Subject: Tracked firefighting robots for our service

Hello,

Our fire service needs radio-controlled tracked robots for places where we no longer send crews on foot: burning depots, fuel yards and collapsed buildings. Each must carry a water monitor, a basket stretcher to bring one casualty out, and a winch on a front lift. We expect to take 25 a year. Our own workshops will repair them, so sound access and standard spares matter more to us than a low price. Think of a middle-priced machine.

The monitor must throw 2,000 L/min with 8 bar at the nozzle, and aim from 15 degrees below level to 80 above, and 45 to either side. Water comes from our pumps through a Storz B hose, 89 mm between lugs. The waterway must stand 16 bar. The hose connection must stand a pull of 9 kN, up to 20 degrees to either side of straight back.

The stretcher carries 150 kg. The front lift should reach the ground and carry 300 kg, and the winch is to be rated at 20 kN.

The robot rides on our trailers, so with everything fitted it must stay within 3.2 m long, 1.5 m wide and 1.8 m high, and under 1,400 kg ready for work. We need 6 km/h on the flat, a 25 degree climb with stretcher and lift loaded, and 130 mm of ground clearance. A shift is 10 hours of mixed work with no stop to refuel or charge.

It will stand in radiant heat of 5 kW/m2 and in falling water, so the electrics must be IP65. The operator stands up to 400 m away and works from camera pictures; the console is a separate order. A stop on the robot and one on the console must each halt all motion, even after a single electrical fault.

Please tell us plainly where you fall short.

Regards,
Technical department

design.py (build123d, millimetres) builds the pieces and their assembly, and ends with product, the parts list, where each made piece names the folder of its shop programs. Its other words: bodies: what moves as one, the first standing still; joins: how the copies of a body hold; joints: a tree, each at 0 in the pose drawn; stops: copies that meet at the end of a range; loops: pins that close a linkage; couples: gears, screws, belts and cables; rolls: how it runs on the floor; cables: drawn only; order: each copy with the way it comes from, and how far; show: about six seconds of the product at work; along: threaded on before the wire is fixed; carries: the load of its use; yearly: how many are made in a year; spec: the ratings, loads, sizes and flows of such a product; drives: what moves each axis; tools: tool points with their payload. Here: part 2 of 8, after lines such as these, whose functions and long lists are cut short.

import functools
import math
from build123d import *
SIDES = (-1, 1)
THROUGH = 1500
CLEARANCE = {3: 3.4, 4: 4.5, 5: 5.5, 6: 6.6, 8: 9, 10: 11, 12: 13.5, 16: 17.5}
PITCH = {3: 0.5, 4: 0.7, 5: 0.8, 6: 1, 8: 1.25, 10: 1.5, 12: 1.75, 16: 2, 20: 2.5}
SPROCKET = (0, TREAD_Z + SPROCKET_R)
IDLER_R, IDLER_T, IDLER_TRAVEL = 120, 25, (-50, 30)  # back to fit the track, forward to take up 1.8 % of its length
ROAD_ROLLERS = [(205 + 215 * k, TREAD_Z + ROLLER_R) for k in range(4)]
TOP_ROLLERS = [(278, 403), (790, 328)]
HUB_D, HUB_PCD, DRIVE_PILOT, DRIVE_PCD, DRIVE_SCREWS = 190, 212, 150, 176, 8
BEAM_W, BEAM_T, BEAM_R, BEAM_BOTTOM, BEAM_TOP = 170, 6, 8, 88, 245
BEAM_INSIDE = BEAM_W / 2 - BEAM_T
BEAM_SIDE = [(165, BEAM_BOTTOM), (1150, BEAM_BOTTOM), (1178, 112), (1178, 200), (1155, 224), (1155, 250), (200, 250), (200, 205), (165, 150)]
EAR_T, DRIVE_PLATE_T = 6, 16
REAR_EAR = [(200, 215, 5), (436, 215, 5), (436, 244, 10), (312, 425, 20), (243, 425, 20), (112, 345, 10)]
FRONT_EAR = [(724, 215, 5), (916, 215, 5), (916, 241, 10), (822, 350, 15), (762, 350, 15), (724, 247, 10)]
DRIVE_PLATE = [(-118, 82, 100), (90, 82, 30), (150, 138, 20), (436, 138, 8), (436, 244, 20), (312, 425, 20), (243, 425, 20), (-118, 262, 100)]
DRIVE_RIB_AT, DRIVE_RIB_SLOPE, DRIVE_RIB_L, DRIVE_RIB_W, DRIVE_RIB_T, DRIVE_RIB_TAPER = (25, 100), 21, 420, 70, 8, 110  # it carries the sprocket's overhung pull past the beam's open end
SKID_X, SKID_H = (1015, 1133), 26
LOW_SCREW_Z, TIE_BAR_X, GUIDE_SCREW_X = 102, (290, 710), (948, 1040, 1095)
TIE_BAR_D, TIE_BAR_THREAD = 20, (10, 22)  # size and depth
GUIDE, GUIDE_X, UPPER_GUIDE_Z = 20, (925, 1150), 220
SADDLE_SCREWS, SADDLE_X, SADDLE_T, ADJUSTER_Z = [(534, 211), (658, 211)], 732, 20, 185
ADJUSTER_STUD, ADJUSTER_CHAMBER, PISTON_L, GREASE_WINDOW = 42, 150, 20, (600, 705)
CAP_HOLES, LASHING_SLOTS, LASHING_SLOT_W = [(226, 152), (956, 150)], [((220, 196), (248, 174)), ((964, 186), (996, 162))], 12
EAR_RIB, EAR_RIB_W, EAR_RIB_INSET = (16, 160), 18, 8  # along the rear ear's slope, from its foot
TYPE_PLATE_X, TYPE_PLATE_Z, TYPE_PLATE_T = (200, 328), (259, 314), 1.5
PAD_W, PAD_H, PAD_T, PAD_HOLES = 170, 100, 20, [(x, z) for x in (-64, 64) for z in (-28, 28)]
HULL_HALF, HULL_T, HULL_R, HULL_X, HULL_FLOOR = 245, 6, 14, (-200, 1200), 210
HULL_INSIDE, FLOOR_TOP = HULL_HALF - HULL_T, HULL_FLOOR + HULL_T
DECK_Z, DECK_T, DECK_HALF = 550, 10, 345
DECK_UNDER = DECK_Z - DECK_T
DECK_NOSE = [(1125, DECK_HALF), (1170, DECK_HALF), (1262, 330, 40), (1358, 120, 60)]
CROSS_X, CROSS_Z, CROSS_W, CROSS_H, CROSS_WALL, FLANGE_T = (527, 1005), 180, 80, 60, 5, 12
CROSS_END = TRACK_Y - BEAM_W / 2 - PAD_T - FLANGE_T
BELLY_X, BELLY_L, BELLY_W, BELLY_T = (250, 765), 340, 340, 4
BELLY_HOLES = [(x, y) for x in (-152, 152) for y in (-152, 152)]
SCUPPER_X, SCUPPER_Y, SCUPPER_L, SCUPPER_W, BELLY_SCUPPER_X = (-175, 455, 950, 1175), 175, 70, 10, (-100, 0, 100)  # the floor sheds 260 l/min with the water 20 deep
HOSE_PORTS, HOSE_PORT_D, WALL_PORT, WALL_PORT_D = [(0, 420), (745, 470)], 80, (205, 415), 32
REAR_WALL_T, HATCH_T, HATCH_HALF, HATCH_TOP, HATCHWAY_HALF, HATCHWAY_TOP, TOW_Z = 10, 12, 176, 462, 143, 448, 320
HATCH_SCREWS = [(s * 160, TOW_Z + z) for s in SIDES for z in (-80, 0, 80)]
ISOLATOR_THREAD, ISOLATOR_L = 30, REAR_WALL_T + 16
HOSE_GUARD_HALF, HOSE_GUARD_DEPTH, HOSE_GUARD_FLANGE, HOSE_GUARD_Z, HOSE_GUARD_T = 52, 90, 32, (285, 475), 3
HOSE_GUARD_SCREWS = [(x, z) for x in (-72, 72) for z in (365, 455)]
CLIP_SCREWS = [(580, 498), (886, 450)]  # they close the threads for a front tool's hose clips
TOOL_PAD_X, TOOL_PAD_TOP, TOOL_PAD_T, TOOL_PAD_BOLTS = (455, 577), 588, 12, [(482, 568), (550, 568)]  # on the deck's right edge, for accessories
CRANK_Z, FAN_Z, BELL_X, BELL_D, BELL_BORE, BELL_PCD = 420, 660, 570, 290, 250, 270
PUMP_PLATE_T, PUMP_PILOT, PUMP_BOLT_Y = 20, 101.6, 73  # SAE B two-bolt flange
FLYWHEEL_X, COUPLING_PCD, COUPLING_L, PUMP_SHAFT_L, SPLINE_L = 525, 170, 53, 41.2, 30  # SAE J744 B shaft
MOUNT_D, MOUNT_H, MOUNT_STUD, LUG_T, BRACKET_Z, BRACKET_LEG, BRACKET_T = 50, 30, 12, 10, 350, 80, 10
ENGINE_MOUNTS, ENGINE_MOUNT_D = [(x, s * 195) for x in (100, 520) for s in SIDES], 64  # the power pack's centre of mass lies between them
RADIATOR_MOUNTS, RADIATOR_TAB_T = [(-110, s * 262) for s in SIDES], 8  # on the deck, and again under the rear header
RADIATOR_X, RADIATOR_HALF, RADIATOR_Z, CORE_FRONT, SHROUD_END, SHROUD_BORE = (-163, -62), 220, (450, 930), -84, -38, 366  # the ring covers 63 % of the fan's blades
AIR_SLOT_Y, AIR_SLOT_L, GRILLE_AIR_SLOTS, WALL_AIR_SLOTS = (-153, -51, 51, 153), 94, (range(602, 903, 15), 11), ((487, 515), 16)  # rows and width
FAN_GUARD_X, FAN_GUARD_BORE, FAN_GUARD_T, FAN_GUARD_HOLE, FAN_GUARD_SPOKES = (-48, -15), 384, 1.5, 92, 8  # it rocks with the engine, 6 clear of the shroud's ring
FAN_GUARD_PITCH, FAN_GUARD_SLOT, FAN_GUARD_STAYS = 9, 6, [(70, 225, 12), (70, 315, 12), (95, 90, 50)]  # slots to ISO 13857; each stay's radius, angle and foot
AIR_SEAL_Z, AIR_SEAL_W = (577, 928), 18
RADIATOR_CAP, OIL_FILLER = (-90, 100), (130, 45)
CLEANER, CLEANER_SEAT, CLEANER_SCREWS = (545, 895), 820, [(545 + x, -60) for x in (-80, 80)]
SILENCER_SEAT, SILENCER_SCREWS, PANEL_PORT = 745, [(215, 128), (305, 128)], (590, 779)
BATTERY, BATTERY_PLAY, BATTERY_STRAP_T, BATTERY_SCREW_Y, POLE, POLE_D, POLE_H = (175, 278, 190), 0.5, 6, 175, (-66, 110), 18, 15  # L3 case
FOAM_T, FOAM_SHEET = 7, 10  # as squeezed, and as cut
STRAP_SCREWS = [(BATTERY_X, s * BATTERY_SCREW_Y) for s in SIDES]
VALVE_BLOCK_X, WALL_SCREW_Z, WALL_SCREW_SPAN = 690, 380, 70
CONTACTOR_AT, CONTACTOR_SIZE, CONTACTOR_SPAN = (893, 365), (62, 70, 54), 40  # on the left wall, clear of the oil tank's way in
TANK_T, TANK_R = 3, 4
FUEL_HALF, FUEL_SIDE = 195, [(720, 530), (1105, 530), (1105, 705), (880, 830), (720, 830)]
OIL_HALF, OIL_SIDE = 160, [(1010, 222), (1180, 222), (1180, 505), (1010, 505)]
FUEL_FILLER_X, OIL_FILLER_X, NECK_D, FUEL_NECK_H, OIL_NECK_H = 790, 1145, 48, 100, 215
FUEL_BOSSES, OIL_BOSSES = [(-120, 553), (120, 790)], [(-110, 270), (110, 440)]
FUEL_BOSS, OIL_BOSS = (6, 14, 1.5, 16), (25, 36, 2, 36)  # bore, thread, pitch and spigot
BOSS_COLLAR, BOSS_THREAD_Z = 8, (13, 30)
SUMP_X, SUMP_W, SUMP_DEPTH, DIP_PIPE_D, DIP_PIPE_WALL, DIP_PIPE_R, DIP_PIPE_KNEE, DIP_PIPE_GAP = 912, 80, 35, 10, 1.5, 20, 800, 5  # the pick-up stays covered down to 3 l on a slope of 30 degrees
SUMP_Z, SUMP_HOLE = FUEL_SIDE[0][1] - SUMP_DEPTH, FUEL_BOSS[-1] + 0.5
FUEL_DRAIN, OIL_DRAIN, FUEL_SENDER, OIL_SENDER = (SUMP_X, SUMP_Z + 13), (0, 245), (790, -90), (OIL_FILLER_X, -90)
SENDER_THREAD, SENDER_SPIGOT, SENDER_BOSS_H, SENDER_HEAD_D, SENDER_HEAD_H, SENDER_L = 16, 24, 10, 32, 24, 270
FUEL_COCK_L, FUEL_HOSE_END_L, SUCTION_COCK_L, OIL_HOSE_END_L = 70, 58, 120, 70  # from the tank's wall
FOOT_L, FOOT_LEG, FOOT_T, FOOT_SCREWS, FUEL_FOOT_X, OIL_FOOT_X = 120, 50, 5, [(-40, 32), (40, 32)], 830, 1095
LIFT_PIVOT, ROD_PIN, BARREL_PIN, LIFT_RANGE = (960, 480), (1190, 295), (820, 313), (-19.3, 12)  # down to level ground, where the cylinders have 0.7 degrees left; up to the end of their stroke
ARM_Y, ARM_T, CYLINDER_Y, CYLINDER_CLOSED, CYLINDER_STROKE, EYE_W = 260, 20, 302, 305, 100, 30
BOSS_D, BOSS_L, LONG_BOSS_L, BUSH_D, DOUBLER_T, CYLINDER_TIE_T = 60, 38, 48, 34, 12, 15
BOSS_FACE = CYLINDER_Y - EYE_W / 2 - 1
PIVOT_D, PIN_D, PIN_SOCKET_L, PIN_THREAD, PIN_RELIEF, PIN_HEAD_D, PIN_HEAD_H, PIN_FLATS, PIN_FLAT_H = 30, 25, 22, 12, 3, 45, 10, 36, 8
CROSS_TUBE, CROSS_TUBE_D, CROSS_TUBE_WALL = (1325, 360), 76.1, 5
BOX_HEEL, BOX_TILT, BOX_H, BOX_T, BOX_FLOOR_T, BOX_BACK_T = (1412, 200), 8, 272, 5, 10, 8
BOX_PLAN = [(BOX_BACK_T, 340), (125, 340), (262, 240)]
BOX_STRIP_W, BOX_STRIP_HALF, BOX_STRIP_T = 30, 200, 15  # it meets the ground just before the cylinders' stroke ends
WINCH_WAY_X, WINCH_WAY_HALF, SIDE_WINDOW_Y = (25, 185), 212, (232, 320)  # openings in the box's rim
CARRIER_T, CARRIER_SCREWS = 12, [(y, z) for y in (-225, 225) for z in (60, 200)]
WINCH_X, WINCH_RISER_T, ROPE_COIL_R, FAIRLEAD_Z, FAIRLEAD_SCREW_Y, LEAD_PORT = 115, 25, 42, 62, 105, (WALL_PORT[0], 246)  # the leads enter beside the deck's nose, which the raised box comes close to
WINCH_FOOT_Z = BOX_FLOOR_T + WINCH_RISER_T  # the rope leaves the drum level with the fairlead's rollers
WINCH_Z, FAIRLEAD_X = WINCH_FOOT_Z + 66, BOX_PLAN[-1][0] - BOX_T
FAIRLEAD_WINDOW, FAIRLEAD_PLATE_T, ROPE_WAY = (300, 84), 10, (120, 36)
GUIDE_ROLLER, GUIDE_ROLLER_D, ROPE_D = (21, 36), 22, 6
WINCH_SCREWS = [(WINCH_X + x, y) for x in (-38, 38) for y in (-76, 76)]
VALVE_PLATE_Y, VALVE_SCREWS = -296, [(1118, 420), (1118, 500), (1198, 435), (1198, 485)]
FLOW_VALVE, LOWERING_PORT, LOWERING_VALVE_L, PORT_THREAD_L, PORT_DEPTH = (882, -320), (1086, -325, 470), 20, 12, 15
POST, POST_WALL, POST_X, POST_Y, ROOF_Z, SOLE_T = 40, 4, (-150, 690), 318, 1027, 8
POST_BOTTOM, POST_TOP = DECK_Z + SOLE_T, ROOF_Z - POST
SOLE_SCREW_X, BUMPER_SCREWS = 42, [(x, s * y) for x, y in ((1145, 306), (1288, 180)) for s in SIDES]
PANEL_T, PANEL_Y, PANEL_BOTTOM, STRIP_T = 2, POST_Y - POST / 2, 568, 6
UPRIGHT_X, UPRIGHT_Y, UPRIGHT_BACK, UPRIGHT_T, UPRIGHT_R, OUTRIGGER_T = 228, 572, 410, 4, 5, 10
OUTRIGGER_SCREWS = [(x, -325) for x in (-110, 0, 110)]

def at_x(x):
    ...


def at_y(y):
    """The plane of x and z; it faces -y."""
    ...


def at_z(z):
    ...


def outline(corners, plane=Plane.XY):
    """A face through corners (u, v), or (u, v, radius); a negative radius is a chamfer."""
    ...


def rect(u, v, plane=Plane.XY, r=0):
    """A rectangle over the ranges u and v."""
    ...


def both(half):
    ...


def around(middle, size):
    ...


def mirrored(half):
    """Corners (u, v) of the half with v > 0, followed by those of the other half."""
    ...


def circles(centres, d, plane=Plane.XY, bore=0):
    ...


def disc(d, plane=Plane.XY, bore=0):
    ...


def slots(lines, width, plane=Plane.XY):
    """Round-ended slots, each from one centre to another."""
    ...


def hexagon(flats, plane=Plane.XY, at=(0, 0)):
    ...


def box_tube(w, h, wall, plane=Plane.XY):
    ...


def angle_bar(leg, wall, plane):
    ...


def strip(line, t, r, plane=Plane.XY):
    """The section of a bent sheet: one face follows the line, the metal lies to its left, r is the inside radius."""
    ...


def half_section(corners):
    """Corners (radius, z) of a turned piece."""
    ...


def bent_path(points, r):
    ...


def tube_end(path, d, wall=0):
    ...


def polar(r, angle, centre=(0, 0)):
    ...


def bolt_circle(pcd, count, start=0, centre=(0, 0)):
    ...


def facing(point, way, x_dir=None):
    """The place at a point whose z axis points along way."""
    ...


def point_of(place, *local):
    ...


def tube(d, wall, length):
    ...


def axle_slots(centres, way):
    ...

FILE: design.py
def make_track_beam():
    half = BEAM_W / 2
    screws = [(x, LOW_SCREW_Z) for x in TIE_BAR_X + GUIDE_SCREW_X] + SADDLE_SCREWS
    with BuildPart() as beam:
        extrude(strip([(half, BEAM_BOTTOM), (half, BEAM_TOP), (-half, BEAM_TOP), (-half, BEAM_BOTTOM)], BEAM_T, BEAM_R, Plane.YZ), THROUGH)
        extrude(outline(BEAM_SIDE, Plane.XZ), BEAM_W, both=True, mode=Mode.INTERSECT)
        extrude(axle_slots(ROAD_ROLLERS, -1), BEAM_W, both=True, mode=Mode.SUBTRACT)
        extrude(slots([((975, 0), (1200, 0))], IDLER_T + 7, at_z(BEAM_TOP)), -BEAM_T, mode=Mode.SUBTRACT)  # the idler stands through the top
        extrude(rect(GREASE_WINDOW, both(35), at_z(BEAM_TOP), 15), -BEAM_T, mode=Mode.SUBTRACT)  # way to the adjuster's grease valve
        extrude(circles(screws, CLEARANCE[10], Plane.XZ), BEAM_W, both=True, mode=Mode.SUBTRACT)
        extrude(circles(CAP_HOLES, 12, Plane.XZ), BEAM_W, both=True, mode=Mode.SUBTRACT)
        extrude(slots(LASHING_SLOTS, LASHING_SLOT_W, Plane.XZ), BEAM_W, both=True, mode=Mode.SUBTRACT)
    return beam.part


def ear(corners, roller):
    with BuildPart() as plate:
        extrude(outline(corners, Plane.XZ), EAR_T / 2, both=True)
        extrude(axle_slots([roller], 1), EAR_T, both=True, mode=Mode.SUBTRACT)
    return plate.part


def make_rear_ear():
    return ear(REAR_EAR, TOP_ROLLERS[0])


def make_ear_rib():
    """It stands on the rear ear; x runs up the slope."""
    with BuildPart() as rib:
        extrude(outline([(EAR_RIB[0], 0), (EAR_RIB[1], 0), (EAR_RIB[1], EAR_RIB_W, -12), (EAR_RIB[0], EAR_RIB_W, -12)], Plane.XZ), EAR_T / 2, both=True)
    return rib.part


def make_type_plate():
    with BuildPart() as plate:
        extrude(rect(TYPE_PLATE_X, TYPE_PLATE_Z, Plane.XZ, 3), TYPE_PLATE_T)
    return plate.part


def make_front_ear():
    return ear(FRONT_EAR, TOP_ROLLERS[1])


def make_drive_plate():
    with BuildPart() as plate:
        extrude(outline(DRIVE_PLATE, Plane.XZ), DRIVE_PLATE_T / 2, both=True)
        extrude(axle_slots(TOP_ROLLERS[:1], 1), DRIVE_PLATE_T, both=True, mode=Mode.SUBTRACT)
        extrude(circles([SPROCKET], DRIVE_PILOT + 0.4, Plane.XZ), DRIVE_PLATE_T, both=True, mode=Mode.SUBTRACT)
        extrude(circles(bolt_circle(DRIVE_PCD, DRIVE_SCREWS, centre=SPROCKET), CLEARANCE[10], Plane.XZ), DRIVE_PLATE_T, both=True, mode=Mode.SUBTRACT)
    return plate.part


def make_drive_rib():
    """It stands on the drive plate's inner face, in a fillet weld of 4 all round; x runs up the slope."""
    with BuildPart() as rib:
        extrude(outline([(0, 0), (DRIVE_RIB_L, 0), (DRIVE_RIB_L, DRIVE_RIB_T), (DRIVE_RIB_L - DRIVE_RIB_TAPER, DRIVE_RIB_W, 60), (DRIVE_RIB_TAPER, DRIVE_RIB_W, 60), (0, DRIVE_RIB_T)], Plane.XZ), DRIVE_RIB_T / 2, both=True)
    return rib.part


def make_skid():
    low = BEAM_BOTTOM - SKID_H
    with BuildPart() as skid:
        extrude(outline([(SKID_X[0], BEAM_BOTTOM), (SKID_X[0], low, 10), (SKID_X[1], low, 10), (SKID_X[1], BEAM_BOTTOM)], Plane.XZ), BEAM_T / 2, both=True)
        extrude(slots([((SKID_X[0] + 18, low + 13), (SKID_X[1] - 18, low + 13))], 10, Plane.XZ), BEAM_T, both=True, mode=Mode.SUBTRACT)
    return skid.part


def pad(t, hole):
    with BuildPart() as plate:
        extrude(rect(both(PAD_W / 2), both(PAD_H / 2), r=8), t)
        with Locations(*PAD_HOLES):
            Hole(hole / 2)
    return plate.part


def make_beam_pad():
    return pad(PAD_T, 16)


def make_upper_guide():
    with BuildPart() as bar:
        extrude(rect(both(GUIDE / 2), both(GUIDE / 2), at_x(GUIDE_X[0])), GUIDE_X[1] - GUIDE_X[0])
    return bar.part


def make_lower_guide():
    with BuildPart() as bar:
        extrude(rect(both(GUIDE / 2), both(GUIDE / 2), at_x(GUIDE_X[0])), GUIDE_X[1] - GUIDE_X[0])
        extrude(circles([(x, 0) for x in GUIDE_SCREW_X], 10, Plane.XZ), GUIDE, both=True, mode=Mode.SUBTRACT)
    return bar.part


def blind(d, depth):
    """Half section of a drilled hole that goes down from z = 0 and ends in the drill's point."""
    return [(0, 0), (d / 2, 0), (d / 2, -depth), (0, -depth - 0.3 * d)]


def tapped_hole(d, depth):
    """A blind thread with three pitches of core hole under it."""
    core = d - PITCH[d]
    with BuildPart() as hole:
        revolve(half_section([(0, 0), (d / 2, 0), (d / 2, -depth), (core / 2, -depth), *blind(core, depth + 3 * PITCH[d])[2:]]), Axis.Z)
    return hole.part


def make_tie_bar():
    with BuildPart() as bar:
        Cylinder(TIE_BAR_D / 2, 2 * BEAM_INSIDE)
        add([facing((0, 0, s * BEAM_INSIDE), (0, 0, s)) * tapped_hole(*TIE_BAR_THREAD) for s in SIDES], mode=Mode.SUBTRACT)
    return bar.part


def make_blue_cap():
    with BuildPart() as cap:
        revolve(half_section([(0, -BEAM_T), (6, -BEAM_T), (6, 0), (18, 0), (18, 7, 5), (0, 7)]), Axis.Z)
        extrude(hexagon(6, at_z(7)), -4, mode=Mode.SUBTRACT)
    return cap.part


# ======================================================================== Hull

def wall_screws(x):
    return [(x + d, WALL_SCREW_Z) for d in both(WALL_SCREW_SPAN / 2)]


def foot_screws(x, half):
    return [(x + u, s * (half + v)) for s in SIDES for u, v in FOOT_SCREWS]


def scuppers(centres, plane=Plane.XY):
    """Drain slots, too narrow for a finger."""
    return slots([[(x, v) for v in around(y, SCUPPER_L - SCUPPER_W)] for x, y in centres], SCUPPER_W, plane)


def make_hull_tub():
    tapped = [(x + u, v) for x in BELLY_X for u, v in BELLY_HOLES] + foot_screws(OIL_FOOT_X, OIL_HALF)
    with BuildPart() as tub:
        extrude(strip([(-HULL_HALF, DECK_UNDER), (-HULL_HALF, HULL_FLOOR), (HULL_HALF, HULL_FLOOR), (HULL_HALF, DECK_UNDER)], HULL_T, HULL_R, at_x(HULL_X[0])), HULL_X[1] - HULL_X[0])
        for x in BELLY_X:
            extrude(rect(around(x, BELLY_L - 70), both(BELLY_W / 2 - 35), at_z(HULL_FLOOR), 30), HULL_T, mode=Mode.SUBTRACT)
        extrude(scuppers([(x, s * SCUPPER_Y) for x in SCUPPER_X for s in SIDES], at_z(HULL_FLOOR)), HULL_T, mode=Mode.SUBTRACT)
        for centres, d in ((tapped, 6), (STRAP_SCREWS, CLEARANCE[6])):
            extrude(circles(centres, d, at_z(HULL_FLOOR)), HULL_T, mode=Mode.SUBTRACT)
        for centres, d in ((HOSE_PORTS, HOSE_PORT_D), ([LIFT_PIVOT, BARREL_PIN], BOSS_D + 0.4), (wall_screws(VALVE_BLOCK_X), CLEARANCE[8]), (HOSE_GUARD_SCREWS + CLIP_SCREWS, 6)):
            extrude(circles(centres, d, Plane.XZ), HULL_HALF, both=True, mode=Mode.SUBTRACT)
        extrude(circles(bolt_circle(CONTACTOR_SPAN, 2, centre=CONTACTOR_AT), CLEARANCE[6], at_y(HULL_INSIDE)), -HULL_T, mode=Mode.SUBTRACT)
    return tub.part


def make_hose_guard():
    """The right one. It keeps a drive's four hoses off the track's edge, and the track's rubble off them."""
    wall, inside, end = -HULL_HALF, -HULL_HALF - HOSE_GUARD_DEPTH, HOSE_GUARD_HALF + HOSE_GUARD_FLANGE
    line = [(end, wall), (HOSE_GUARD_HALF, wall), (HOSE_GUARD_HALF, inside), (-HOSE_GUARD_HALF, inside), (-HOSE_GUARD_HALF, wall), (-end, wall)]
    with BuildPart() as guard:
        extrude(strip(line, HOSE_GUARD_T, 4, at_z(HOSE_GUARD_Z[0])), HOSE_GUARD_Z[1] - HOSE_GUARD_Z[0])
        extrude(circles(HOSE_GUARD_SCREWS, CLEARANCE[6], at_y(wall)), HOSE_GUARD_T, mode=Mode.SUBTRACT)
    return guard.part


def air_slots(rows, width):
    """Behind the radiator's core."""
    return slots([[(y, z) for y in around(middle, AIR_SLOT_L - width)] for middle in AIR_SLOT_Y for z in rows], width, Plane.YZ)


def hull_wall(t):
    with BuildPart() as wall:
        extrude(outline([(-HULL_INSIDE, DECK_UNDER), (-HULL_INSIDE, FLOOR_TOP, HULL_R), (HULL_INSIDE, FLOOR_TOP, HULL_R), (HULL_INSIDE, DECK_UNDER)], Plane.YZ), t)
        extrude(circles([WALL_PORT], WALL_PORT_D, Plane.YZ), t, mode=Mode.SUBTRACT)  # isolator at the rear, winch leads at the front
    return wall.part


def make_front_wall():
    return hull_wall(HULL_T)


def make_rear_wall():
    with BuildPart() as wall:
        add(hull_wall(REAR_WALL_T))
        extrude(rect(both(HATCHWAY_HALF), (0, HATCHWAY_TOP), Plane.YZ, 12), REAR_WALL_T, mode=Mode.SUBTRACT)  # the battery slides out here
        extrude(circles(HATCH_SCREWS, 10, Plane.YZ), REAR_WALL_T, mode=Mode.SUBTRACT)
        extrude(air_slots(*WALL_AIR_SLOTS), REAR_WALL_T, mode=Mode.SUBTRACT)
    return wall.part


def make_battery_hatch():
    with BuildPart() as hatch:
        extrude(rect(both(HATCH_HALF), (HULL_FLOOR, HATCH_TOP), Plane.YZ, 12), -HATCH_T)
        extrude(circles(HATCH_SCREWS, CLEARANCE[10], Plane.YZ), -HATCH_T, mode=Mode.SUBTRACT)
    return hatch.part


def make_battery_pad():
    """It presses the battery against its stop."""
    with BuildPart() as foam:
        extrude(rect(both(110), (FLOOR_TOP + 20, FLOOR_TOP + 150), Plane.YZ, 8), FOAM_SHEET)
    return foam.part


def make_pivot_doubler():
    with BuildPart() as plate:
        x, low = around(LIFT_PIVOT[0], 140), 2 * LIFT_PIVOT[1] - DECK_UNDER
        extrude(outline([(x[0], DECK_UNDER), (x[0], low, 30), (x[1], low, 30), (x[1], DECK_UNDER)], Plane.XZ), DOUBLER_T / 2, both=True)
        extrude(circles([LIFT_PIVOT], BOSS_D + 0.4, Plane.XZ), DOUBLER_T, both=True, mode=Mode.SUBTRACT)
    return plate.part


def make_cylinder_tie():
    """From one cylinder's boss to the other's: it takes their overhung load off the hull's walls. It drops in clear of both walls, and the bosses are pushed up to it."""
    with BuildPart() as bar:
        extrude(rect(both(BOSS_D / 2), both(CYLINDER_TIE_T / 2), Plane.XZ), BOSS_FACE - LONG_BOSS_L, both=True)
    return bar.part


SOLE_SCREWS = [(x + d, s * POST_Y) for x in POST_X for s in SIDES for d in both(SOLE_SCREW_X)]
FLOW_VALVE_SCREWS = [(FLOW_VALVE[0] + d, FLOW_VALVE[1]) for d in both(30)]


def make_deck():
    outriggers = [(UPRIGHT_X + x, s * y) for s in SIDES for x, y in OUTRIGGER_SCREWS]
    with BuildPart() as deck:
        extrude(outline(mirrored([(HULL_X[0] - 15, DECK_HALF, 15), *DECK_NOSE[1:]])), DECK_T)
        extrude(outline(mirrored([(-192, 234, 15), (690, 234, 10), (690, 212, 10), (1100, 212, 20), (1186, 165, 15)])), DECK_T, mode=Mode.SUBTRACT)  # engine bay
        for centres, d in ((SOLE_SCREWS + BUMPER_SCREWS + outriggers + RADIATOR_MOUNTS, 10), (foot_screws(FUEL_FOOT_X, FUEL_HALF), 6), (FLOW_VALVE_SCREWS, CLEARANCE[6])):
            extrude(circles(centres, d), DECK_T, mode=Mode.SUBTRACT)
    return deck.part


def make_tool_pad():
    with BuildPart() as plate:
        extrude(rect(TOOL_PAD_X, (DECK_UNDER, TOOL_PAD_TOP), Plane.XZ, 5), TOOL_PAD_T)
        extrude(circles(TOOL_PAD_BOLTS, 10, Plane.XZ), TOOL_PAD_T, mode=Mode.SUBTRACT)
    return plate.part


def make_cross_beam():
    with BuildPart() as beam:
        extrude(box_tube(CROSS_W, CROSS_H, CROSS_WALL, Plane.XZ), CROSS_END, both=True)
    return beam.part


def make_beam_flange():
    with BuildPart() as flange:
        add(pad(FLANGE_T, CLEARANCE[16]))
        Hole(7)  # vents the beam
    return flange.part


def make_belly_cover():
    with BuildPart() as cover:
        extrude(rect(both(BELLY_L / 2), both(BELLY_W / 2), r=18), BELLY_T)
        extrude(scuppers([(x, 0) for x in BELLY_SCUPPER_X]), BELLY_T, mode=Mode.SUBTRACT)
        with Locations(*BELLY_HOLES):
            Hole(CLEARANCE[6] / 2)
    return cover.part


def make_engine_bracket():
    """Its heel lies along x; y points away from the wall, z down."""
    with BuildPart() as bracket:
        extrude(angle_bar(BRACKET_LEG, BRACKET_T, Plane.YZ), 35, both=True)
        extrude(circles([(0, HULL_INSIDE - abs(ENGINE_MOUNTS[0][1]))], 10), BRACKET_T, mode=Mode.SUBTRACT)
    return bracket.part


def make_tow_eye():
    with BuildPart() as eye:
        extrude(outline(mirrored([(0, 70), (-95, 38, 30)])), 20)
        with Locations((-52, 0)):
            Hole(18)
    return eye.part


def make_valve_plate():
    with BuildPart() as plate:
        extrude(outline([(1010, DECK_UNDER), (1010, 440, 15), (1080, 395, 15), (1250, 395, 15), (1250, DECK_UNDER)], Plane.XZ), -HULL_T)
        extrude(circles(VALVE_SCREWS, 6, Plane.XZ), -HULL_T, mode=Mode.SUBTRACT)
    return plate.part


# ======================================================================== Engine, hydraulics and supply

def make_engine():
    axis, foot_z = [(0, CRANK_Z)], BRACKET_Z + MOUNT_H
    with BuildPart() as engine:
        extrude(rect((70, 450), both(100), at_z(232), 25), 90)  # sump
        extrude(rect((40, 480), both(110), at_z(320), 12), 360)  # block
        extrude(rect((50, 470), both(104), at_z(680), 12), 90)  # head
        extrude(rect((70, 445), both(70), at_z(770), 30), 60)  # rocker cover
        extrude(circles([OIL_FILLER], 45, at_z(830)), 20)
        extrude(outline([(-90, 340, 30), (90, 340, 30), (60, 700, 30), (-60, 700, 30), (-150, 560, 40)], at_x(40)), -28)  # timing case
        extrude(circles(axis, BELL_D, at_x(480)), BELL_X - 480)  # flywheel housing
        for x, y in ENGINE_MOUNTS:
            extrude(rect(around(x, 60), sorted((y / 2, y * 1.15)), at_z(foot_z), 8), LUG_T)
        extrude(circles([(160, 620)], 115, at_x(15)), 135)  # alternator
        extrude(circles([(148, 490)], 85, at_x(290)), 190)  # starter
        extrude(rect((40, 230), (-175, -100), at_z(510), 10), 130)  # injection pump with its stop solenoid
        extrude(rect((60, 150), (-170, -115), at_z(640), 8), 42)  # throttle actuator
        extrude(rect((395, 445), (105, 165), at_z(590), 5), 40)  # glow relay
        extrude(circles([(340, 615)], 80, at_y(105)), -95)  # oil filter, behind the left panel, which no loom passes
        extrude(rect((90, 440), (-155, -100), at_z(695), 15), 55)  # inlet manifold
        extrude(rect((90, 440), (100, 150), at_z(695), 15), SILENCER_SEAT - 695)  # exhaust manifold
        extrude(outline([(460, 760), (470, 760), (640, CLEANER_SEAT - 12), (640, CLEANER_SEAT), (450, CLEANER_SEAT), (450, 760)], at_y(-30)), 60)  # air cleaner bracket
        extrude(circles([(0, FAN_Z)], 80, at_x(12)), -68)  # water pump and fan hub
        for k in range(7):
            blade = Location((-42, 0, FAN_Z), (360 * k / 7, 0, 25))
            add(blade * Solid.make_box(4, 64, 150, Plane((-2, -32, 20))))
        extrude(circles(axis, BELL_BORE, at_x(490)), BELL_X - 490, mode=Mode.SUBTRACT)
        extrude(circles(axis, 50.1, at_x(0)), 490, mode=Mode.SUBTRACT)
        extrude(circles(bolt_circle(BELL_PCD, 6, centre=axis[0]), 8, at_x(BELL_X)), -20, mode=Mode.SUBTRACT)
        extrude(circles(ENGINE_MOUNTS, CLEARANCE[10], at_z(foot_z)), LUG_T, mode=Mode.SUBTRACT)
        extrude(circles(CLEANER_SCREWS, 8, at_z(CLEANER_SEAT)), -14, mode=Mode.SUBTRACT)
        extrude(circles(SILENCER_SCREWS, 8, at_z(SILENCER_SEAT)), -16, mode=Mode.SUBTRACT)
    return engine.part


def make_fan_guard():
    (rear, face), bore, bar = FAN_GUARD_X, FAN_GUARD_BORE, FAN_GUARD_PITCH - FAN_GUARD_SLOT
    with BuildPart() as guard:
        with BuildSketch(at_x(face)), Locations((0, FAN_Z)):
            add([disc(d + 2 * bar, bore=d) for d in range(FAN_GUARD_HOLE, bore, 2 * FAN_GUARD_PITCH)])
            add([Rot(0, 0, 360 * k / FAN_GUARD_SPOKES) * rect((FAN_GUARD_HOLE / 2 + 1, bore / 2), both(6)) for k in range(FAN_GUARD_SPOKES)])
        extrude(amount=FAN_GUARD_T)
        extrude(circles([(0, FAN_Z)], bore + 2 * FAN_GUARD_T, at_x(rear), bore), face + FAN_GUARD_T - rear)
        for r, angle, foot in FAN_GUARD_STAYS:
            extrude(circles([polar(r, angle, (0, FAN_Z))], 10, at_x(face)), foot - face)
    return guard.part


def make_crankshaft():
    """With pulley and flywheel; z is the product's x."""
    with BuildPart() as crank:
        revolve(half_section([(0, -8), (55, -8), (48, 1), (55, 10), (55, 11.9), (25, 11.9), (25, 490.1), (120, 490.1), (120, FLYWHEEL_X), (0, FLYWHEEL_X)]), Axis.Z)
        extrude(circles(bolt_circle(COUPLING_PCD, 4), 8, at_z(FLYWHEEL_X)), -16, mode=Mode.SUBTRACT)
    return crank.part


def make_coupling():
    with BuildPart() as coupling:
        revolve(half_section([(0, 0), (100, 0), (100, 10), (40, 10), (32, COUPLING_L), (0, COUPLING_L)]), Axis.Z)
        extrude(hexagon(20.1), COUPLING_L, mode=Mode.SUBTRACT)
        with Locations(*bolt_circle(COUPLING_PCD, 4)):
            Hole(CLEARANCE[8] / 2)
    return coupling.part

def make_pump_plate():
    spigot = BELL_BORE / 2 - 0.05
    with BuildPart() as plate:
        revolve(half_section([(PUMP_PILOT / 2, -4), (spigot, -4, -1), (spigot, 0), (BELL_D / 2, 0), (BELL_D / 2, PUMP_PLATE_T, -1), (PUMP_PILOT / 2, PUMP_PLATE_T, -1)]), Axis.Z)
        with Locations(*bolt_circle(BELL_PCD, 6)):
            Hole(CLEARANCE[8] / 2)
        with Locations(*bolt_circle(2 * PUMP_BOLT_Y, 2)):
            Hole(6)
    return plate.part


def make_pump_stack():
    """Two piston pumps and a gear pump; z runs forward from the flange, y is up."""
    with BuildPart() as pump:
        extrude(outline([(-100, 0, 20), (0, -78, 50), (100, 0, 20), (0, 78, 50)]), 14)
        extrude(disc(PUMP_PILOT - 0.05), -9)
        extrude(disc(100), 300)
        for z in (50, 175):
            extrude(rect(both(58), (-65, 55), at_z(z), 15), 115)
            extrude(circles([(68, z + 58)], 36, Plane.YZ), 85, both=True)  # the swash plate's solenoids
        extrude(rect(both(42), both(50), at_z(300), 20), 90)
        extrude(circles(bolt_circle(2 * PUMP_BOLT_Y, 2), CLEARANCE[12]), 14, mode=Mode.SUBTRACT)
        revolve(half_section([(0, -9), (12.55, -9), (12.55, 19.95), (20.05, 19.95), (20.05, 40.05), (0, 40.05)]), Axis.Z, mode=Mode.SUBTRACT)
    return pump.part


def make_pump_shaft():
    neck = SPLINE_L - PUMP_SHAFT_L
    with BuildPart() as shaft:
        revolve(half_section([(0, neck), (12.5, neck), (12.5, 20), (20, 20), (20, 40), (0, 40)]), Axis.Z)
        extrude(hexagon(20, at_z(neck)), -SPLINE_L)
    return shaft.part


def rubber_mount(d, h, thread, stud):
    """Its tapped end is as deep as its stud is long."""
    with BuildPart() as mount:
        revolve(half_section([(0, -stud), (thread / 2, -stud), (thread / 2, 0), (d / 2, 0), (d / 2, h), (thread / 2, h), (thread / 2, h - stud), (0, h - stud)]), Axis.Z)
    return mount.part


def make_engine_mount():
    """Its steel bell closes round the rubber, and stops the engine after 3 mm either way."""
    r = ENGINE_MOUNT_D / 2
    with BuildPart() as mount:
        add(rubber_mount(MOUNT_D, MOUNT_H, 10, MOUNT_STUD))
        revolve(half_section([(10, 0), (r, 0), (r, 3), (r - 6, 3), (r - 6, 6), (r, 6), (r, MOUNT_H, 8), (10, MOUNT_H)]), Axis.Z)
    return mount.part


RADIATOR_LUG_Z = (DECK_Z + MOUNT_H, POST_TOP - RADIATOR_TAB_T - MOUNT_H - LUG_T)


def make_radiator():
    (back, front), (low, high), x = RADIATOR_X, RADIATOR_LUG_Z, RADIATOR_MOUNTS[0][0]
    stay = [(210, 880), (228, 880), (228, high), (286, high), (286, high + LUG_T), (221, high + LUG_T), (221, 915), (210, 915)]
    with BuildPart() as radiator:
        extrude(rect(both(RADIATOR_HALF), RADIATOR_Z, at_x(back), 12), front - back)  # water and oil cores with the fan's shroud
        extrude(circles([(0, FAN_Z)], SHROUD_BORE + 6, at_x(front)), SHROUD_END - front)
        extrude(slots([((-190, z), (190, z)) for z in range(500, 890, 24)], 10, at_x(back)), 6, mode=Mode.SUBTRACT)
        extrude(circles([RADIATOR_CAP], 50, at_z(RADIATOR_Z[1])), 18)
        extrude(rect(around(x, 60), both(286), at_z(low), 10), LUG_T)
        extrude(circles([(0, FAN_Z)], SHROUD_BORE, at_x(CORE_FRONT)), SHROUD_END - CORE_FRONT, mode=Mode.SUBTRACT)
        extrude([outline([(s * y, z) for y, z in stay], at_x(x)) for s in SIDES], 22, both=True)
        for z in RADIATOR_LUG_Z:
            extrude(circles(RADIATOR_MOUNTS, CLEARANCE[10], at_z(z)), LUG_T, mode=Mode.SUBTRACT)
    return radiator.part


def make_radiator_tab():
    """Welded under the rear header; the buffer's stud goes into its origin."""
    with BuildPart() as tab:
        extrude(rect((POST_X[0] - RADIATOR_MOUNTS[0][0] - 12, MOUNT_D / 2 + 2), both(MOUNT_D / 2), r=6), -RADIATOR_TAB_T)
        Hole(5)
    return tab.part


def make_radiator_seal():
    """Between core and grille, so that no hot air comes round again."""
    with BuildPart() as seal:
        extrude(rect(both(RADIATOR_HALF - 2), AIR_SEAL_Z, Plane.YZ, 10), FOAM_SHEET)
        extrude(rect(both(RADIATOR_HALF - 2 - AIR_SEAL_W), (AIR_SEAL_Z[0] + AIR_SEAL_W, AIR_SEAL_Z[1] - AIR_SEAL_W), Plane.YZ, 4), FOAM_SHEET, mode=Mode.SUBTRACT)
    return seal.part


def make_air_cleaner():
    with BuildPart() as cleaner:
        extrude(circles([CLEANER], 130, at_y(20)), 305)
        extrude(rect(around(CLEANER[0], 190), (-90, -30), at_z(CLEANER_SEAT), 8), 6)
        extrude(rect(around(CLEANER[0], 70), (-90, -30), at_z(CLEANER_SEAT)), 30)
        extrude(circles([CLEANER], 80, at_y(-285)), -20, mode=Mode.SUBTRACT)
        extrude(circles(CLEANER_SCREWS, CLEARANCE[8], at_z(CLEANER_SEAT)), 6, mode=Mode.SUBTRACT)
    return cleaner.part


def make_air_cleaner_cap():
    with BuildPart() as cap:
        revolve(half_section([(36, -16), (40, -16), (40, 0), (54, 0), (54, 65, 22), (0, 65), (0, 61), (36, 61, 10)]), Axis.Z)
        extrude(hexagon(16, at_z(65)), 8)
    return cap.part


def make_silencer():
    tail = bent_path([(430, 215, 810), (PANEL_PORT[0], 215, PANEL_PORT[1]), (PANEL_PORT[0], PANEL_Y + 8, PANEL_PORT[1])], 45)
    with BuildPart() as silencer:
        extrude(circles([(215, 810)], 130, at_x(80)), 360)
        extrude(rect((200, 320), (112, 215), at_z(SILENCER_SEAT), 10), 8)
        extrude(rect((240, 280), (112, 200), at_z(SILENCER_SEAT), 10), 45)
        sweep(tube_end(tail, 42, 2), tail)
        extrude(circles(SILENCER_SCREWS, CLEARANCE[8], at_z(SILENCER_SEAT)), 8, mode=Mode.SUBTRACT)
    return silencer.part


def make_valve_block():
    """z points away from the wall, y is up."""
    with BuildPart() as block:
        extrude(rect(both(70), (-80, 20), r=4), 70)
        extrude(circles([(x, 35) for x in (-45, 0, 45)], 36, at_y(20)), -45)  # solenoids
        extrude(circles(bolt_circle(WALL_SCREW_SPAN, 2), 8), 16, mode=Mode.SUBTRACT)
    return block.part


def make_oil_filter():
    with BuildPart() as head:
        extrude(rect(both(50), (-15, 25), r=4), 100)
        extrude(circles([(0, 52)], 92, at_y(-15)), 125)
        extrude(circles(bolt_circle(WALL_SCREW_SPAN, 2), 8), 16, mode=Mode.SUBTRACT)
    return head.part


def make_winch_contactor():
    """z points away from the wall, y is up; the winch's supply passes from its rear end to its front."""
    w, h, depth = CONTACTOR_SIZE
    with BuildPart() as contactor:
        extrude(rect(both(w / 2), both(h / 2), r=4), depth)
        extrude(circles(bolt_circle(CONTACTOR_SPAN, 2), 6), 12, mode=Mode.SUBTRACT)
    return contactor.part


def make_battery():
    with BuildPart() as battery:
        extrude(rect(both(BATTERY[0] / 2), both(BATTERY[1] / 2), r=6), BATTERY[2] - POLE_H)
        extrude(rect((-45, BATTERY[0] / 2), both(BATTERY[1] / 2), r=6), BATTERY[2])
        fillet(battery.edges().filter_by(Axis.X).group_by(Axis.Z)[-1], 5.5)
        extrude(circles([(POLE[0], s * POLE[1]) for s in SIDES], POLE_D), BATTERY[2])  # plus is on the left
    return battery.part


def make_fuse_block():
    """It is clamped on the plus pole, whose top is the origin."""
    with BuildPart() as block:
        extrude(disc(30, at_z(1)), -POLE_H)
        extrude(rect((-15, 42), both(26), at_z(1), 4), 20)
        extrude(disc(POLE_D), -POLE_H, mode=Mode.SUBTRACT)
    return block.part


def make_battery_strap():
    """Its screws come from under the hull; slackened, it lets the battery slide out."""
    half, top, t = BATTERY[1] / 2 + BATTERY_PLAY, BATTERY[2], BATTERY_STRAP_T
    with BuildPart() as strap:
        extrude(strip([(-BATTERY_SCREW_Y - 16, 0), (-half, 0), (-half, top), (half, top), (half, 0), (BATTERY_SCREW_Y + 16, 0)], t, t, Plane.YZ), 20, both=True)
        extrude(circles([(0, s * BATTERY_SCREW_Y) for s in SIDES], 6), t, mode=Mode.SUBTRACT)
    return strap.part


def make_battery_stop():
    with BuildPart() as bar:
        extrude(rect((0, 20), (0, 10), Plane.XZ), 100, both=True)
    return bar.part


def push_in_grommet(d, wall):
    """Its flange lies on z = 0."""
    r = d / 2
    with BuildPart() as grommet:
        revolve(half_section([(r - 3, 3), (r + 4, 3, 2), (r + 4, 0), (r, 0), (r, -wall), (r + 0.6, -wall), (r - 1, -wall - 4), (r - 3, -wall - 4)]), Axis.Z)
    return grommet.part


def make_hull_grommet():
    return push_in_grommet(WALL_PORT_D, HULL_T)


def make_hose_grommet():
    return push_in_grommet(HOSE_PORT_D, HULL_T)


def make_box_grommet():
    return push_in_grommet(WALL_PORT_D, BOX_BACK_T)


def make_isolator():
    with BuildPart() as switch:
        revolve(half_section([(0, -40), (26, -40), (26, 0), (ISOLATOR_THREAD / 2, 0), (ISOLATOR_THREAD / 2, ISOLATOR_L), (0, ISOLATOR_L)]), Axis.Z)
    return switch.part


def make_isolator_key():
    with BuildPart() as key:
        revolve(half_section([(ISOLATOR_THREAD / 2, 0), (22, 0), (22, 24), (0, 24), (0, 16.5), (ISOLATOR_THREAD / 2, 16.5)]), Axis.Z)
        extrude(rect(both(28), both(5), at_z(24), 4), 20)
    return key.part


def tank_side(corners):
    """It stands 3 proud of the wrap all round, for the fillet weld."""
    with BuildPart() as side:
        extrude(offset(outline(corners, Plane.XZ), 3, mode=Mode.PRIVATE), TANK_T / 2, both=True)
    return side.part


def tank_rear(corners, half, bosses, spigot):
    """Rear wall and bottom."""
    (rear, low), (front, _), top = corners[0], corners[1], corners[-1][1]
    with BuildPart() as wrap:
        extrude(strip([(rear, top - TANK_T), (rear, low), (front - TANK_T, low)], TANK_T, TANK_R, Plane.XZ), half - TANK_T, both=True)
        extrude(circles(bosses, spigot + 0.4, at_x(rear)), TANK_T, mode=Mode.SUBTRACT)
    return wrap.part


def tank_front(corners, half, filler, sender):
    """Front wall and top."""
    with BuildPart() as wrap:
        extrude(strip(corners[1:], TANK_T, TANK_R, Plane.XZ), half - TANK_T, both=True)
        extrude(circles([(filler, 0)], NECK_D - 3.6, at_z(corners[-1][1])), -TANK_T, mode=Mode.SUBTRACT)
        extrude(circles([sender], SENDER_SPIGOT + 0.4, at_z(corners[-1][1])), -TANK_T, mode=Mode.SUBTRACT)
    return wrap.part


def make_fuel_tank_side():
    return tank_side(FUEL_SIDE)


def make_fuel_tank_rear():
    with BuildPart() as wrap:
        add(tank_rear(FUEL_SIDE, FUEL_HALF, FUEL_BOSSES, FUEL_BOSS[-1]))
        extrude(rect(around(SUMP_X, SUMP_W - 2 * TANK_T), both(SUMP_W / 2 - TANK_T), at_z(FUEL_SIDE[0][1]), TANK_T / 2), TANK_T, mode=Mode.SUBTRACT)
    return wrap.part


def make_fuel_tank_front():
    return tank_front(FUEL_SIDE, FUEL_HALF, FUEL_FILLER_X, FUEL_SENDER)


def make_fuel_sump():
    """Its origin lies in the middle of its lower end."""
    with BuildPart() as sump:
        extrude(box_tube(SUMP_W, SUMP_W, TANK_T), SUMP_DEPTH)
        extrude(circles([(0, FUEL_DRAIN[1] - SUMP_Z)], SUMP_HOLE, at_y(SUMP_W / 2)), TANK_T, mode=Mode.SUBTRACT)
    return sump.part


def make_sump_floor():
    with BuildPart() as floor:
        extrude(rect(both(SUMP_W / 2 + 3), both(SUMP_W / 2 + 3), r=7), -TANK_T)
    return floor.part


DIP_PIPE_Y = TANK_T + (DIP_PIPE_D - SUMP_W) / 2
DIP_PIPE_LINE = [(FUEL_SIDE[0][0] + TANK_T, *FUEL_BOSSES[0]), (DIP_PIPE_KNEE, *FUEL_BOSSES[0]), (SUMP_X, DIP_PIPE_Y, FUEL_BOSSES[0][1]), (SUMP_X, DIP_PIPE_Y, SUMP_Z + DIP_PIPE_GAP)]


def make_dip_pipe():
    """From the feed's boss to the sump, against whose wall it lies."""
    path = bent_path(DIP_PIPE_LINE, DIP_PIPE_R)
    with BuildPart() as pipe:
        sweep(tube_end(path, DIP_PIPE_D, DIP_PIPE_WALL), path)
    return pipe.part


def make_oil_tank_side():
    return tank_side(OIL_SIDE)


def make_oil_tank_rear():
    with BuildPart() as wrap:
        add(tank_rear(OIL_SIDE, OIL_HALF, OIL_BOSSES, OIL_BOSS[-1]))
        extrude(circles([OIL_DRAIN], FUEL_BOSS[-1] + 0.4, at_x(OIL_SIDE[0][0])), TANK_T, mode=Mode.SUBTRACT)
    return wrap.part


def make_oil_tank_front():
    return tank_front(OIL_SIDE, OIL_HALF, OIL_FILLER_X, OIL_SENDER)


def filler_neck(h):
    r = NECK_D / 2
    with BuildPart() as neck:
        revolve(half_section([(r - 5, -TANK_T), (r - 2, -TANK_T), (r - 2, 0), (r, 0), (r, h, -1.5), (r - 5, h)]), Axis.Z)
    return neck.part


def make_fuel_neck():
    return filler_neck(FUEL_NECK_H)


def make_oil_neck():
    return filler_neck(OIL_NECK_H)


def make_filler_cap():
    with BuildPart() as cap:
        revolve(half_section([(0, 0), (NECK_D / 2, 0), (NECK_D / 2, -12), (31, -12), (31, 8, 4), (0, 8)]), Axis.Z)
    return cap.part


def tank_boss(bore, d, pitch, spigot):
    """A fitting's swivel nut draws its sealing ring on to the flat end."""
    rim, relief, (low, high) = spigot / 2 + 3, d / 2 - 0.75 * pitch, BOSS_THREAD_Z
    with BuildPart() as boss:
        revolve(half_section([(bore / 2, -TANK_T), (spigot / 2, -TANK_T), (spigot / 2, 0), (rim, 0), (rim, BOSS_COLLAR), (relief, BOSS_COLLAR), (relief, low), (d / 2, low), (d / 2, high, -1), (bore / 2, high)]), Axis.Z)
    return boss.part


def make_fuel_boss():
    return tank_boss(*FUEL_BOSS)


def make_oil_boss():
    return tank_boss(*OIL_BOSS)


def swivel_fitting(boss, flats, d, end):
    """In its boss's coordinates: the nut, and a round body up to end."""
    (bore, thread, *_), (low, high) = boss, BOSS_THREAD_Z
    with BuildPart() as fitting:
        extrude(hexagon(flats, at_z(low + 2)), high - low + 2)
        extrude(disc(d, at_z(high)), end - high)
        extrude(disc(thread, at_z(low)), high - low, mode=Mode.SUBTRACT)
    return fitting.part


def cock(boss, flats, d, end):
    """A ball valve between the nut and a crimped hose; its lever lies along the body, on x."""
    middle = (BOSS_THREAD_Z[1] + end) / 2
    with BuildPart() as valve:
        add(swivel_fitting(boss, flats, d, end))
        extrude(circles([(0, middle)], 10, Plane.YZ), d / 2 + 10)
        extrude(rect(both(7), (middle - 7, end), at_x(d / 2 + 10), 5), 3)
    return valve.part


def make_fuel_cock():
    return cock(FUEL_BOSS, 19, 19, FUEL_COCK_L)


def make_suction_cock():
    return cock(OIL_BOSS, 46, 46, SUCTION_COCK_L)


def make_fuel_hose_end():
    return swivel_fitting(FUEL_BOSS, 19, 18, FUEL_HOSE_END_L)


def make_oil_hose_end():
    return swivel_fitting(OIL_BOSS, 46, 45, OIL_HOSE_END_L)


def make_drain_cap():
    return swivel_fitting(FUEL_BOSS, 19, 16, BOSS_THREAD_Z[1] + 6)


def make_sender_boss():
    bore, spigot, rim = SENDER_THREAD / 2, SENDER_SPIGOT / 2, SENDER_HEAD_D / 2
    with BuildPart() as boss:
        revolve(half_section([(bore, -TANK_T), (spigot, -TANK_T), (spigot, 0), (rim, 0), (rim, SENDER_BOSS_H, -0.5), (bore, SENDER_BOSS_H)]), Axis.Z)
    return boss.part


def make_tank_sender():
    """Its head lies on z = 0."""
    with BuildPart() as sender:
        extrude(hexagon(27), 8)
        extrude(disc(SENDER_HEAD_D, at_z(8)), SENDER_HEAD_H - 8)
        extrude(disc(SENDER_THREAD), -12)
        extrude(disc(12), -SENDER_L)
    return sender.part


def make_tank_foot():
    with BuildPart() as foot:
        extrude(angle_bar(FOOT_LEG, FOOT_T, Plane.YZ), FOOT_L / 2, both=True)
        extrude(circles(FOOT_SCREWS, CLEARANCE[6]), FOOT_T, mode=Mode.SUBTRACT)
    return foot.part


# ======================================================================== Front lift and winch box

BOX = Location((BOX_HEEL[0], 0, BOX_HEEL[1]), (0, -BOX_TILT, 0))
CYLINDER_WAY = Vector(ROD_PIN[0] - BARREL_PIN[0], 0, ROD_PIN[1] - BARREL_PIN[1]).normalized()
CYLINDER_OUT = math.dist(ROD_PIN, BARREL_PIN) - CYLINDER_CLOSED


def make_lift_arm():
    low, high = (point_of(BOX, -CARRIER_T, 0, z)[::2] for z in (30, 220))
    with BuildPart() as arm:
        extrude(outline([(LIFT_PIVOT[0] - 95, LIFT_PIVOT[1] + 48, 38), (ROD_PIN[0] - 22, ROD_PIN[1] - 48, 45), low, high, (LIFT_PIVOT[0] + 40, LIFT_PIVOT[1] + 38, 60)], Plane.XZ), ARM_T / 2, both=True)
        for centre, d in ((LIFT_PIVOT, BUSH_D), (ROD_PIN, BOSS_D + 0.4), (CROSS_TUBE, 30)):
            extrude(circles([centre], d, Plane.XZ), ARM_T, both=True, mode=Mode.SUBTRACT)
    return arm.part


def make_lift_tube():
    return tube(CROSS_TUBE_D, CROSS_TUBE_WALL, 2 * ARM_Y - ARM_T)


def make_lift_carrier():
    with BuildPart() as carrier:
        extrude(rect(both(ARM_Y + 28), (18, 226), Plane.YZ, 10), -CARRIER_T)
        extrude(circles(CARRIER_SCREWS, 12, Plane.YZ), -CARRIER_T, mode=Mode.SUBTRACT)
        extrude(rect(both(170), (60, 190), Plane.YZ, 25), -CARRIER_T, mode=Mode.SUBTRACT)
    return carrier.part


def pin_boss(length):
    with BuildPart() as boss:
        revolve(half_section([(PIN_THREAD / 2, -length), (BOSS_D / 2, -length, -1), (BOSS_D / 2, 0, -1), (PIN_D / 2, 0, -0.5), (PIN_D / 2, -PIN_SOCKET_L), (PIN_THREAD / 2, -PIN_SOCKET_L)]), Axis.Z)
    return boss.part


def make_short_boss():
    return pin_boss(BOSS_L)


def make_long_boss():
    return pin_boss(LONG_BOSS_L)


def shoulder_pin(d, length):
    """The boss's face is z = 0. The plain shank bears in the boss; the thread only draws it on to the socket's floor."""
    r, shank, top, thread, relief = d / 2 - 0.03, PIN_D / 2 - 0.03, length + PIN_HEAD_H, PIN_THREAD / 2, -PIN_SOCKET_L - PIN_RELIEF
    step = [(shank, 0.5), (r, 0.5)] if d > PIN_D else []
    with BuildPart() as pin:
        revolve(half_section([(0, -BOSS_L), (thread, -BOSS_L, -1), (thread, relief), (thread - 1.2, relief), (thread - 1.2, -PIN_SOCKET_L), (shank, -PIN_SOCKET_L, -0.8), *step, (r, length),
                              (PIN_HEAD_D / 2, length), (PIN_HEAD_D / 2, top, -1), (0, top)]), Axis.Z)
        for s in SIDES:  # spanner flats
            extrude(rect(both(PIN_HEAD_D), sorted((s * PIN_FLATS / 2, s * PIN_HEAD_D)), at_z(top)), -PIN_FLAT_H, mode=Mode.SUBTRACT)
    return pin.part


def make_pivot_pin():
    return shoulder_pin(PIVOT_D, ARM_T + 2)


def make_cylinder_pin():
    return shoulder_pin(PIN_D, EYE_W + 2)


def make_pivot_bush():
    return tube(BUSH_D, (BUSH_D - PIVOT_D) / 2, ARM_T)


def cylinder_eye(x, way):
    with BuildPart() as eye:
        extrude(circles([(x, 0)], 50, Plane.XZ), EYE_W / 2, both=True)
        extrude(rect(sorted((x, x + way * 33)), both(20), Plane.XZ), EYE_W / 2, both=True)
        extrude(circles([(x, 0)], PIN_D + 0.1, Plane.XZ), EYE_W, both=True, mode=Mode.SUBTRACT)
    return eye.part


def make_cylinder_barrel():
    with BuildPart() as barrel:
        revolve(outline([(32, 0), (32, 30, -2), (264, 30, -2), (264, 15.05), (191, 15.05), (191, 25), (51, 25), (51, 0)]), Axis.X)
        extrude(circles([(55, 0), (191, 0)], 24, at_z(26)), 14)  # oil ports
        add(cylinder_eye(0, 1))
    return barrel.part


def make_cylinder_rod():
    with BuildPart() as rod:
        revolve(outline([(51, 0), (51, 24.95), (91, 24.95), (91, 15), (277, 15), (277, 0)]), Axis.X)
        add(cylinder_eye(CYLINDER_CLOSED, -1))
    return rod.part


def make_box_wall():
    with BuildPart() as wall:
        extrude(strip(mirrored(BOX_PLAN)[::-1], BOX_T, 6, at_z(BOX_FLOOR_T)), BOX_H - BOX_FLOOR_T)
        extrude(rect(both(FAIRLEAD_WINDOW[0] / 2), around(FAIRLEAD_Z, FAIRLEAD_WINDOW[1]), at_x(FAIRLEAD_X), 6), BOX_T, mode=Mode.SUBTRACT)
    return wall.part


def make_fairlead_plate():
    """Welded behind the wall's window; z points forward from its face."""
    with BuildPart() as plate:
        extrude(rect(both(FAIRLEAD_WINDOW[0] / 2 + 25), both(FAIRLEAD_Z - BOX_FLOOR_T)), -FAIRLEAD_PLATE_T)
        extrude(rect(*(both(size / 2 + 8) for size in ROPE_WAY), r=15), -FAIRLEAD_PLATE_T, mode=Mode.SUBTRACT)
        with Locations(*bolt_circle(2 * FAIRLEAD_SCREW_Y, 2)):
            Hole(CLEARANCE[10] / 2)
    return plate.part


def make_winch_riser():
    with BuildPart() as riser:
        extrude(rect(both(68), both(30), r=6), WINCH_RISER_T)
        with Locations(*[(x - WINCH_X, 0) for x, y in WINCH_SCREWS if y > 0]):
            Hole(CLEARANCE[8] / 2)
    return riser.part


def box_plan(lip):
    return mirrored([(0, BOX_PLAN[0][1] + lip), *[(x + lip, y + lip, 12) for x, y in BOX_PLAN[1:]]])


def make_box_floor():
    with BuildPart() as floor:
        extrude(outline(box_plan(4)), BOX_FLOOR_T)
        with Locations(*WINCH_SCREWS):
            Hole(CLEARANCE[8] / 2)
        with Locations(*[(40, s * 300) for s in SIDES]):  # drains
            Hole(8)
    return floor.part


def make_box_strip():
    """Welded under the floor, along its front edge."""
    front = BOX_PLAN[-1][0]
    with BuildPart() as bar:
        extrude(rect((front - BOX_STRIP_W, front), both(BOX_STRIP_HALF)), -BOX_STRIP_T)
    return bar.part


def make_box_back():
    with BuildPart() as back:
        extrude(rect(both(BOX_PLAN[0][1]), (BOX_FLOOR_T, BOX_H), Plane.YZ), BOX_BACK_T)
        extrude(circles(CARRIER_SCREWS, CLEARANCE[12], Plane.YZ), BOX_BACK_T, mode=Mode.SUBTRACT)
        extrude(circles([LEAD_PORT], WALL_PORT_D, Plane.YZ), BOX_BACK_T, mode=Mode.SUBTRACT)  # winch leads
    return back.part


def make_box_rim():
    with BuildPart() as rim:
        extrude(outline(box_plan(1)), BOX_T)
        extrude(rect(WINCH_WAY_X, both(WINCH_WAY_HALF), r=10), BOX_T, mode=Mode.SUBTRACT)  # the winch goes in here
        extrude(rect((203, 242), both(WINCH_WAY_HALF), r=10), BOX_T, mode=Mode.SUBTRACT)
        for s in SIDES:
            near, far = (s * y for y in SIDE_WINDOW_Y)
            extrude(outline([(WINCH_WAY_X[0], near, 8), (WINCH_WAY_X[0], far, 8), (118, far, 8), (238, near, 5)]), BOX_T, mode=Mode.SUBTRACT)
    return rim.part


def make_winch():
    axis = [(WINCH_X, WINCH_Z)]
    with BuildPart() as winch:
        for s in SIDES:  # drum supports, with the gearbox on the right and the motor on the left
            extrude(outline([(WINCH_X - 56, WINCH_FOOT_Z), (WINCH_X + 56, WINCH_FOOT_Z), (WINCH_X + 56, WINCH_Z + 68, 20), (WINCH_X - 56, WINCH_Z + 68, 20)], at_y(s * 76)), 14, both=True)
        extrude(circles(axis, 108, at_y(-90)), 85)
        extrude(circles(axis, 88, at_y(90)), -112)
        extrude(circles([(WINCH_X + d, WINCH_Z + 57) for d in both(40)], 10, Plane.XZ), 62, both=True)  # tie rods
        extrude(circles(axis, 30.1, Plane.XZ), 80, both=True, mode=Mode.SUBTRACT)
        extrude(circles(WINCH_SCREWS, 8, at_z(WINCH_FOOT_Z)), 18, mode=Mode.SUBTRACT)
    return winch.part


def make_winch_drum():
    with BuildPart() as drum:
        revolve(half_section(mirrored([(0, 79), (15, 79), (15, 61.9), (52, 61.9), (52, 57), (ROPE_COIL_R, 57)])), Axis.Z)
    return drum.part


def make_fairlead():
    """z points forward."""
    with BuildPart() as fairlead:
        extrude(rect(both(125), both(38), r=10), 5)
        extrude(rect(both(85), both(38), at_z(5), 4), 40)
        extrude(rect(both(79), both(34), at_z(5)), 40, mode=Mode.SUBTRACT)
        extrude(rect(both(79), both(38), at_z(28)), 20, mode=Mode.SUBTRACT)
        extrude(circles([(s * GUIDE_ROLLER[0], GUIDE_ROLLER[1]) for s in SIDES], GUIDE_ROLLER_D, Plane.YZ), 80, both=True)  # rollers
        extrude(circles([(s * 62, 15) for s in SIDES], 18, Plane.XZ), 35, both=True)
        extrude(rect(*(both(size / 2) for size in ROPE_WAY)), 5, mode=Mode.SUBTRACT)
        extrude(circles(bolt_circle(2 * FAIRLEAD_SCREW_Y, 2), CLEARANCE[10]), 5, mode=Mode.SUBTRACT)
    return fairlead.part
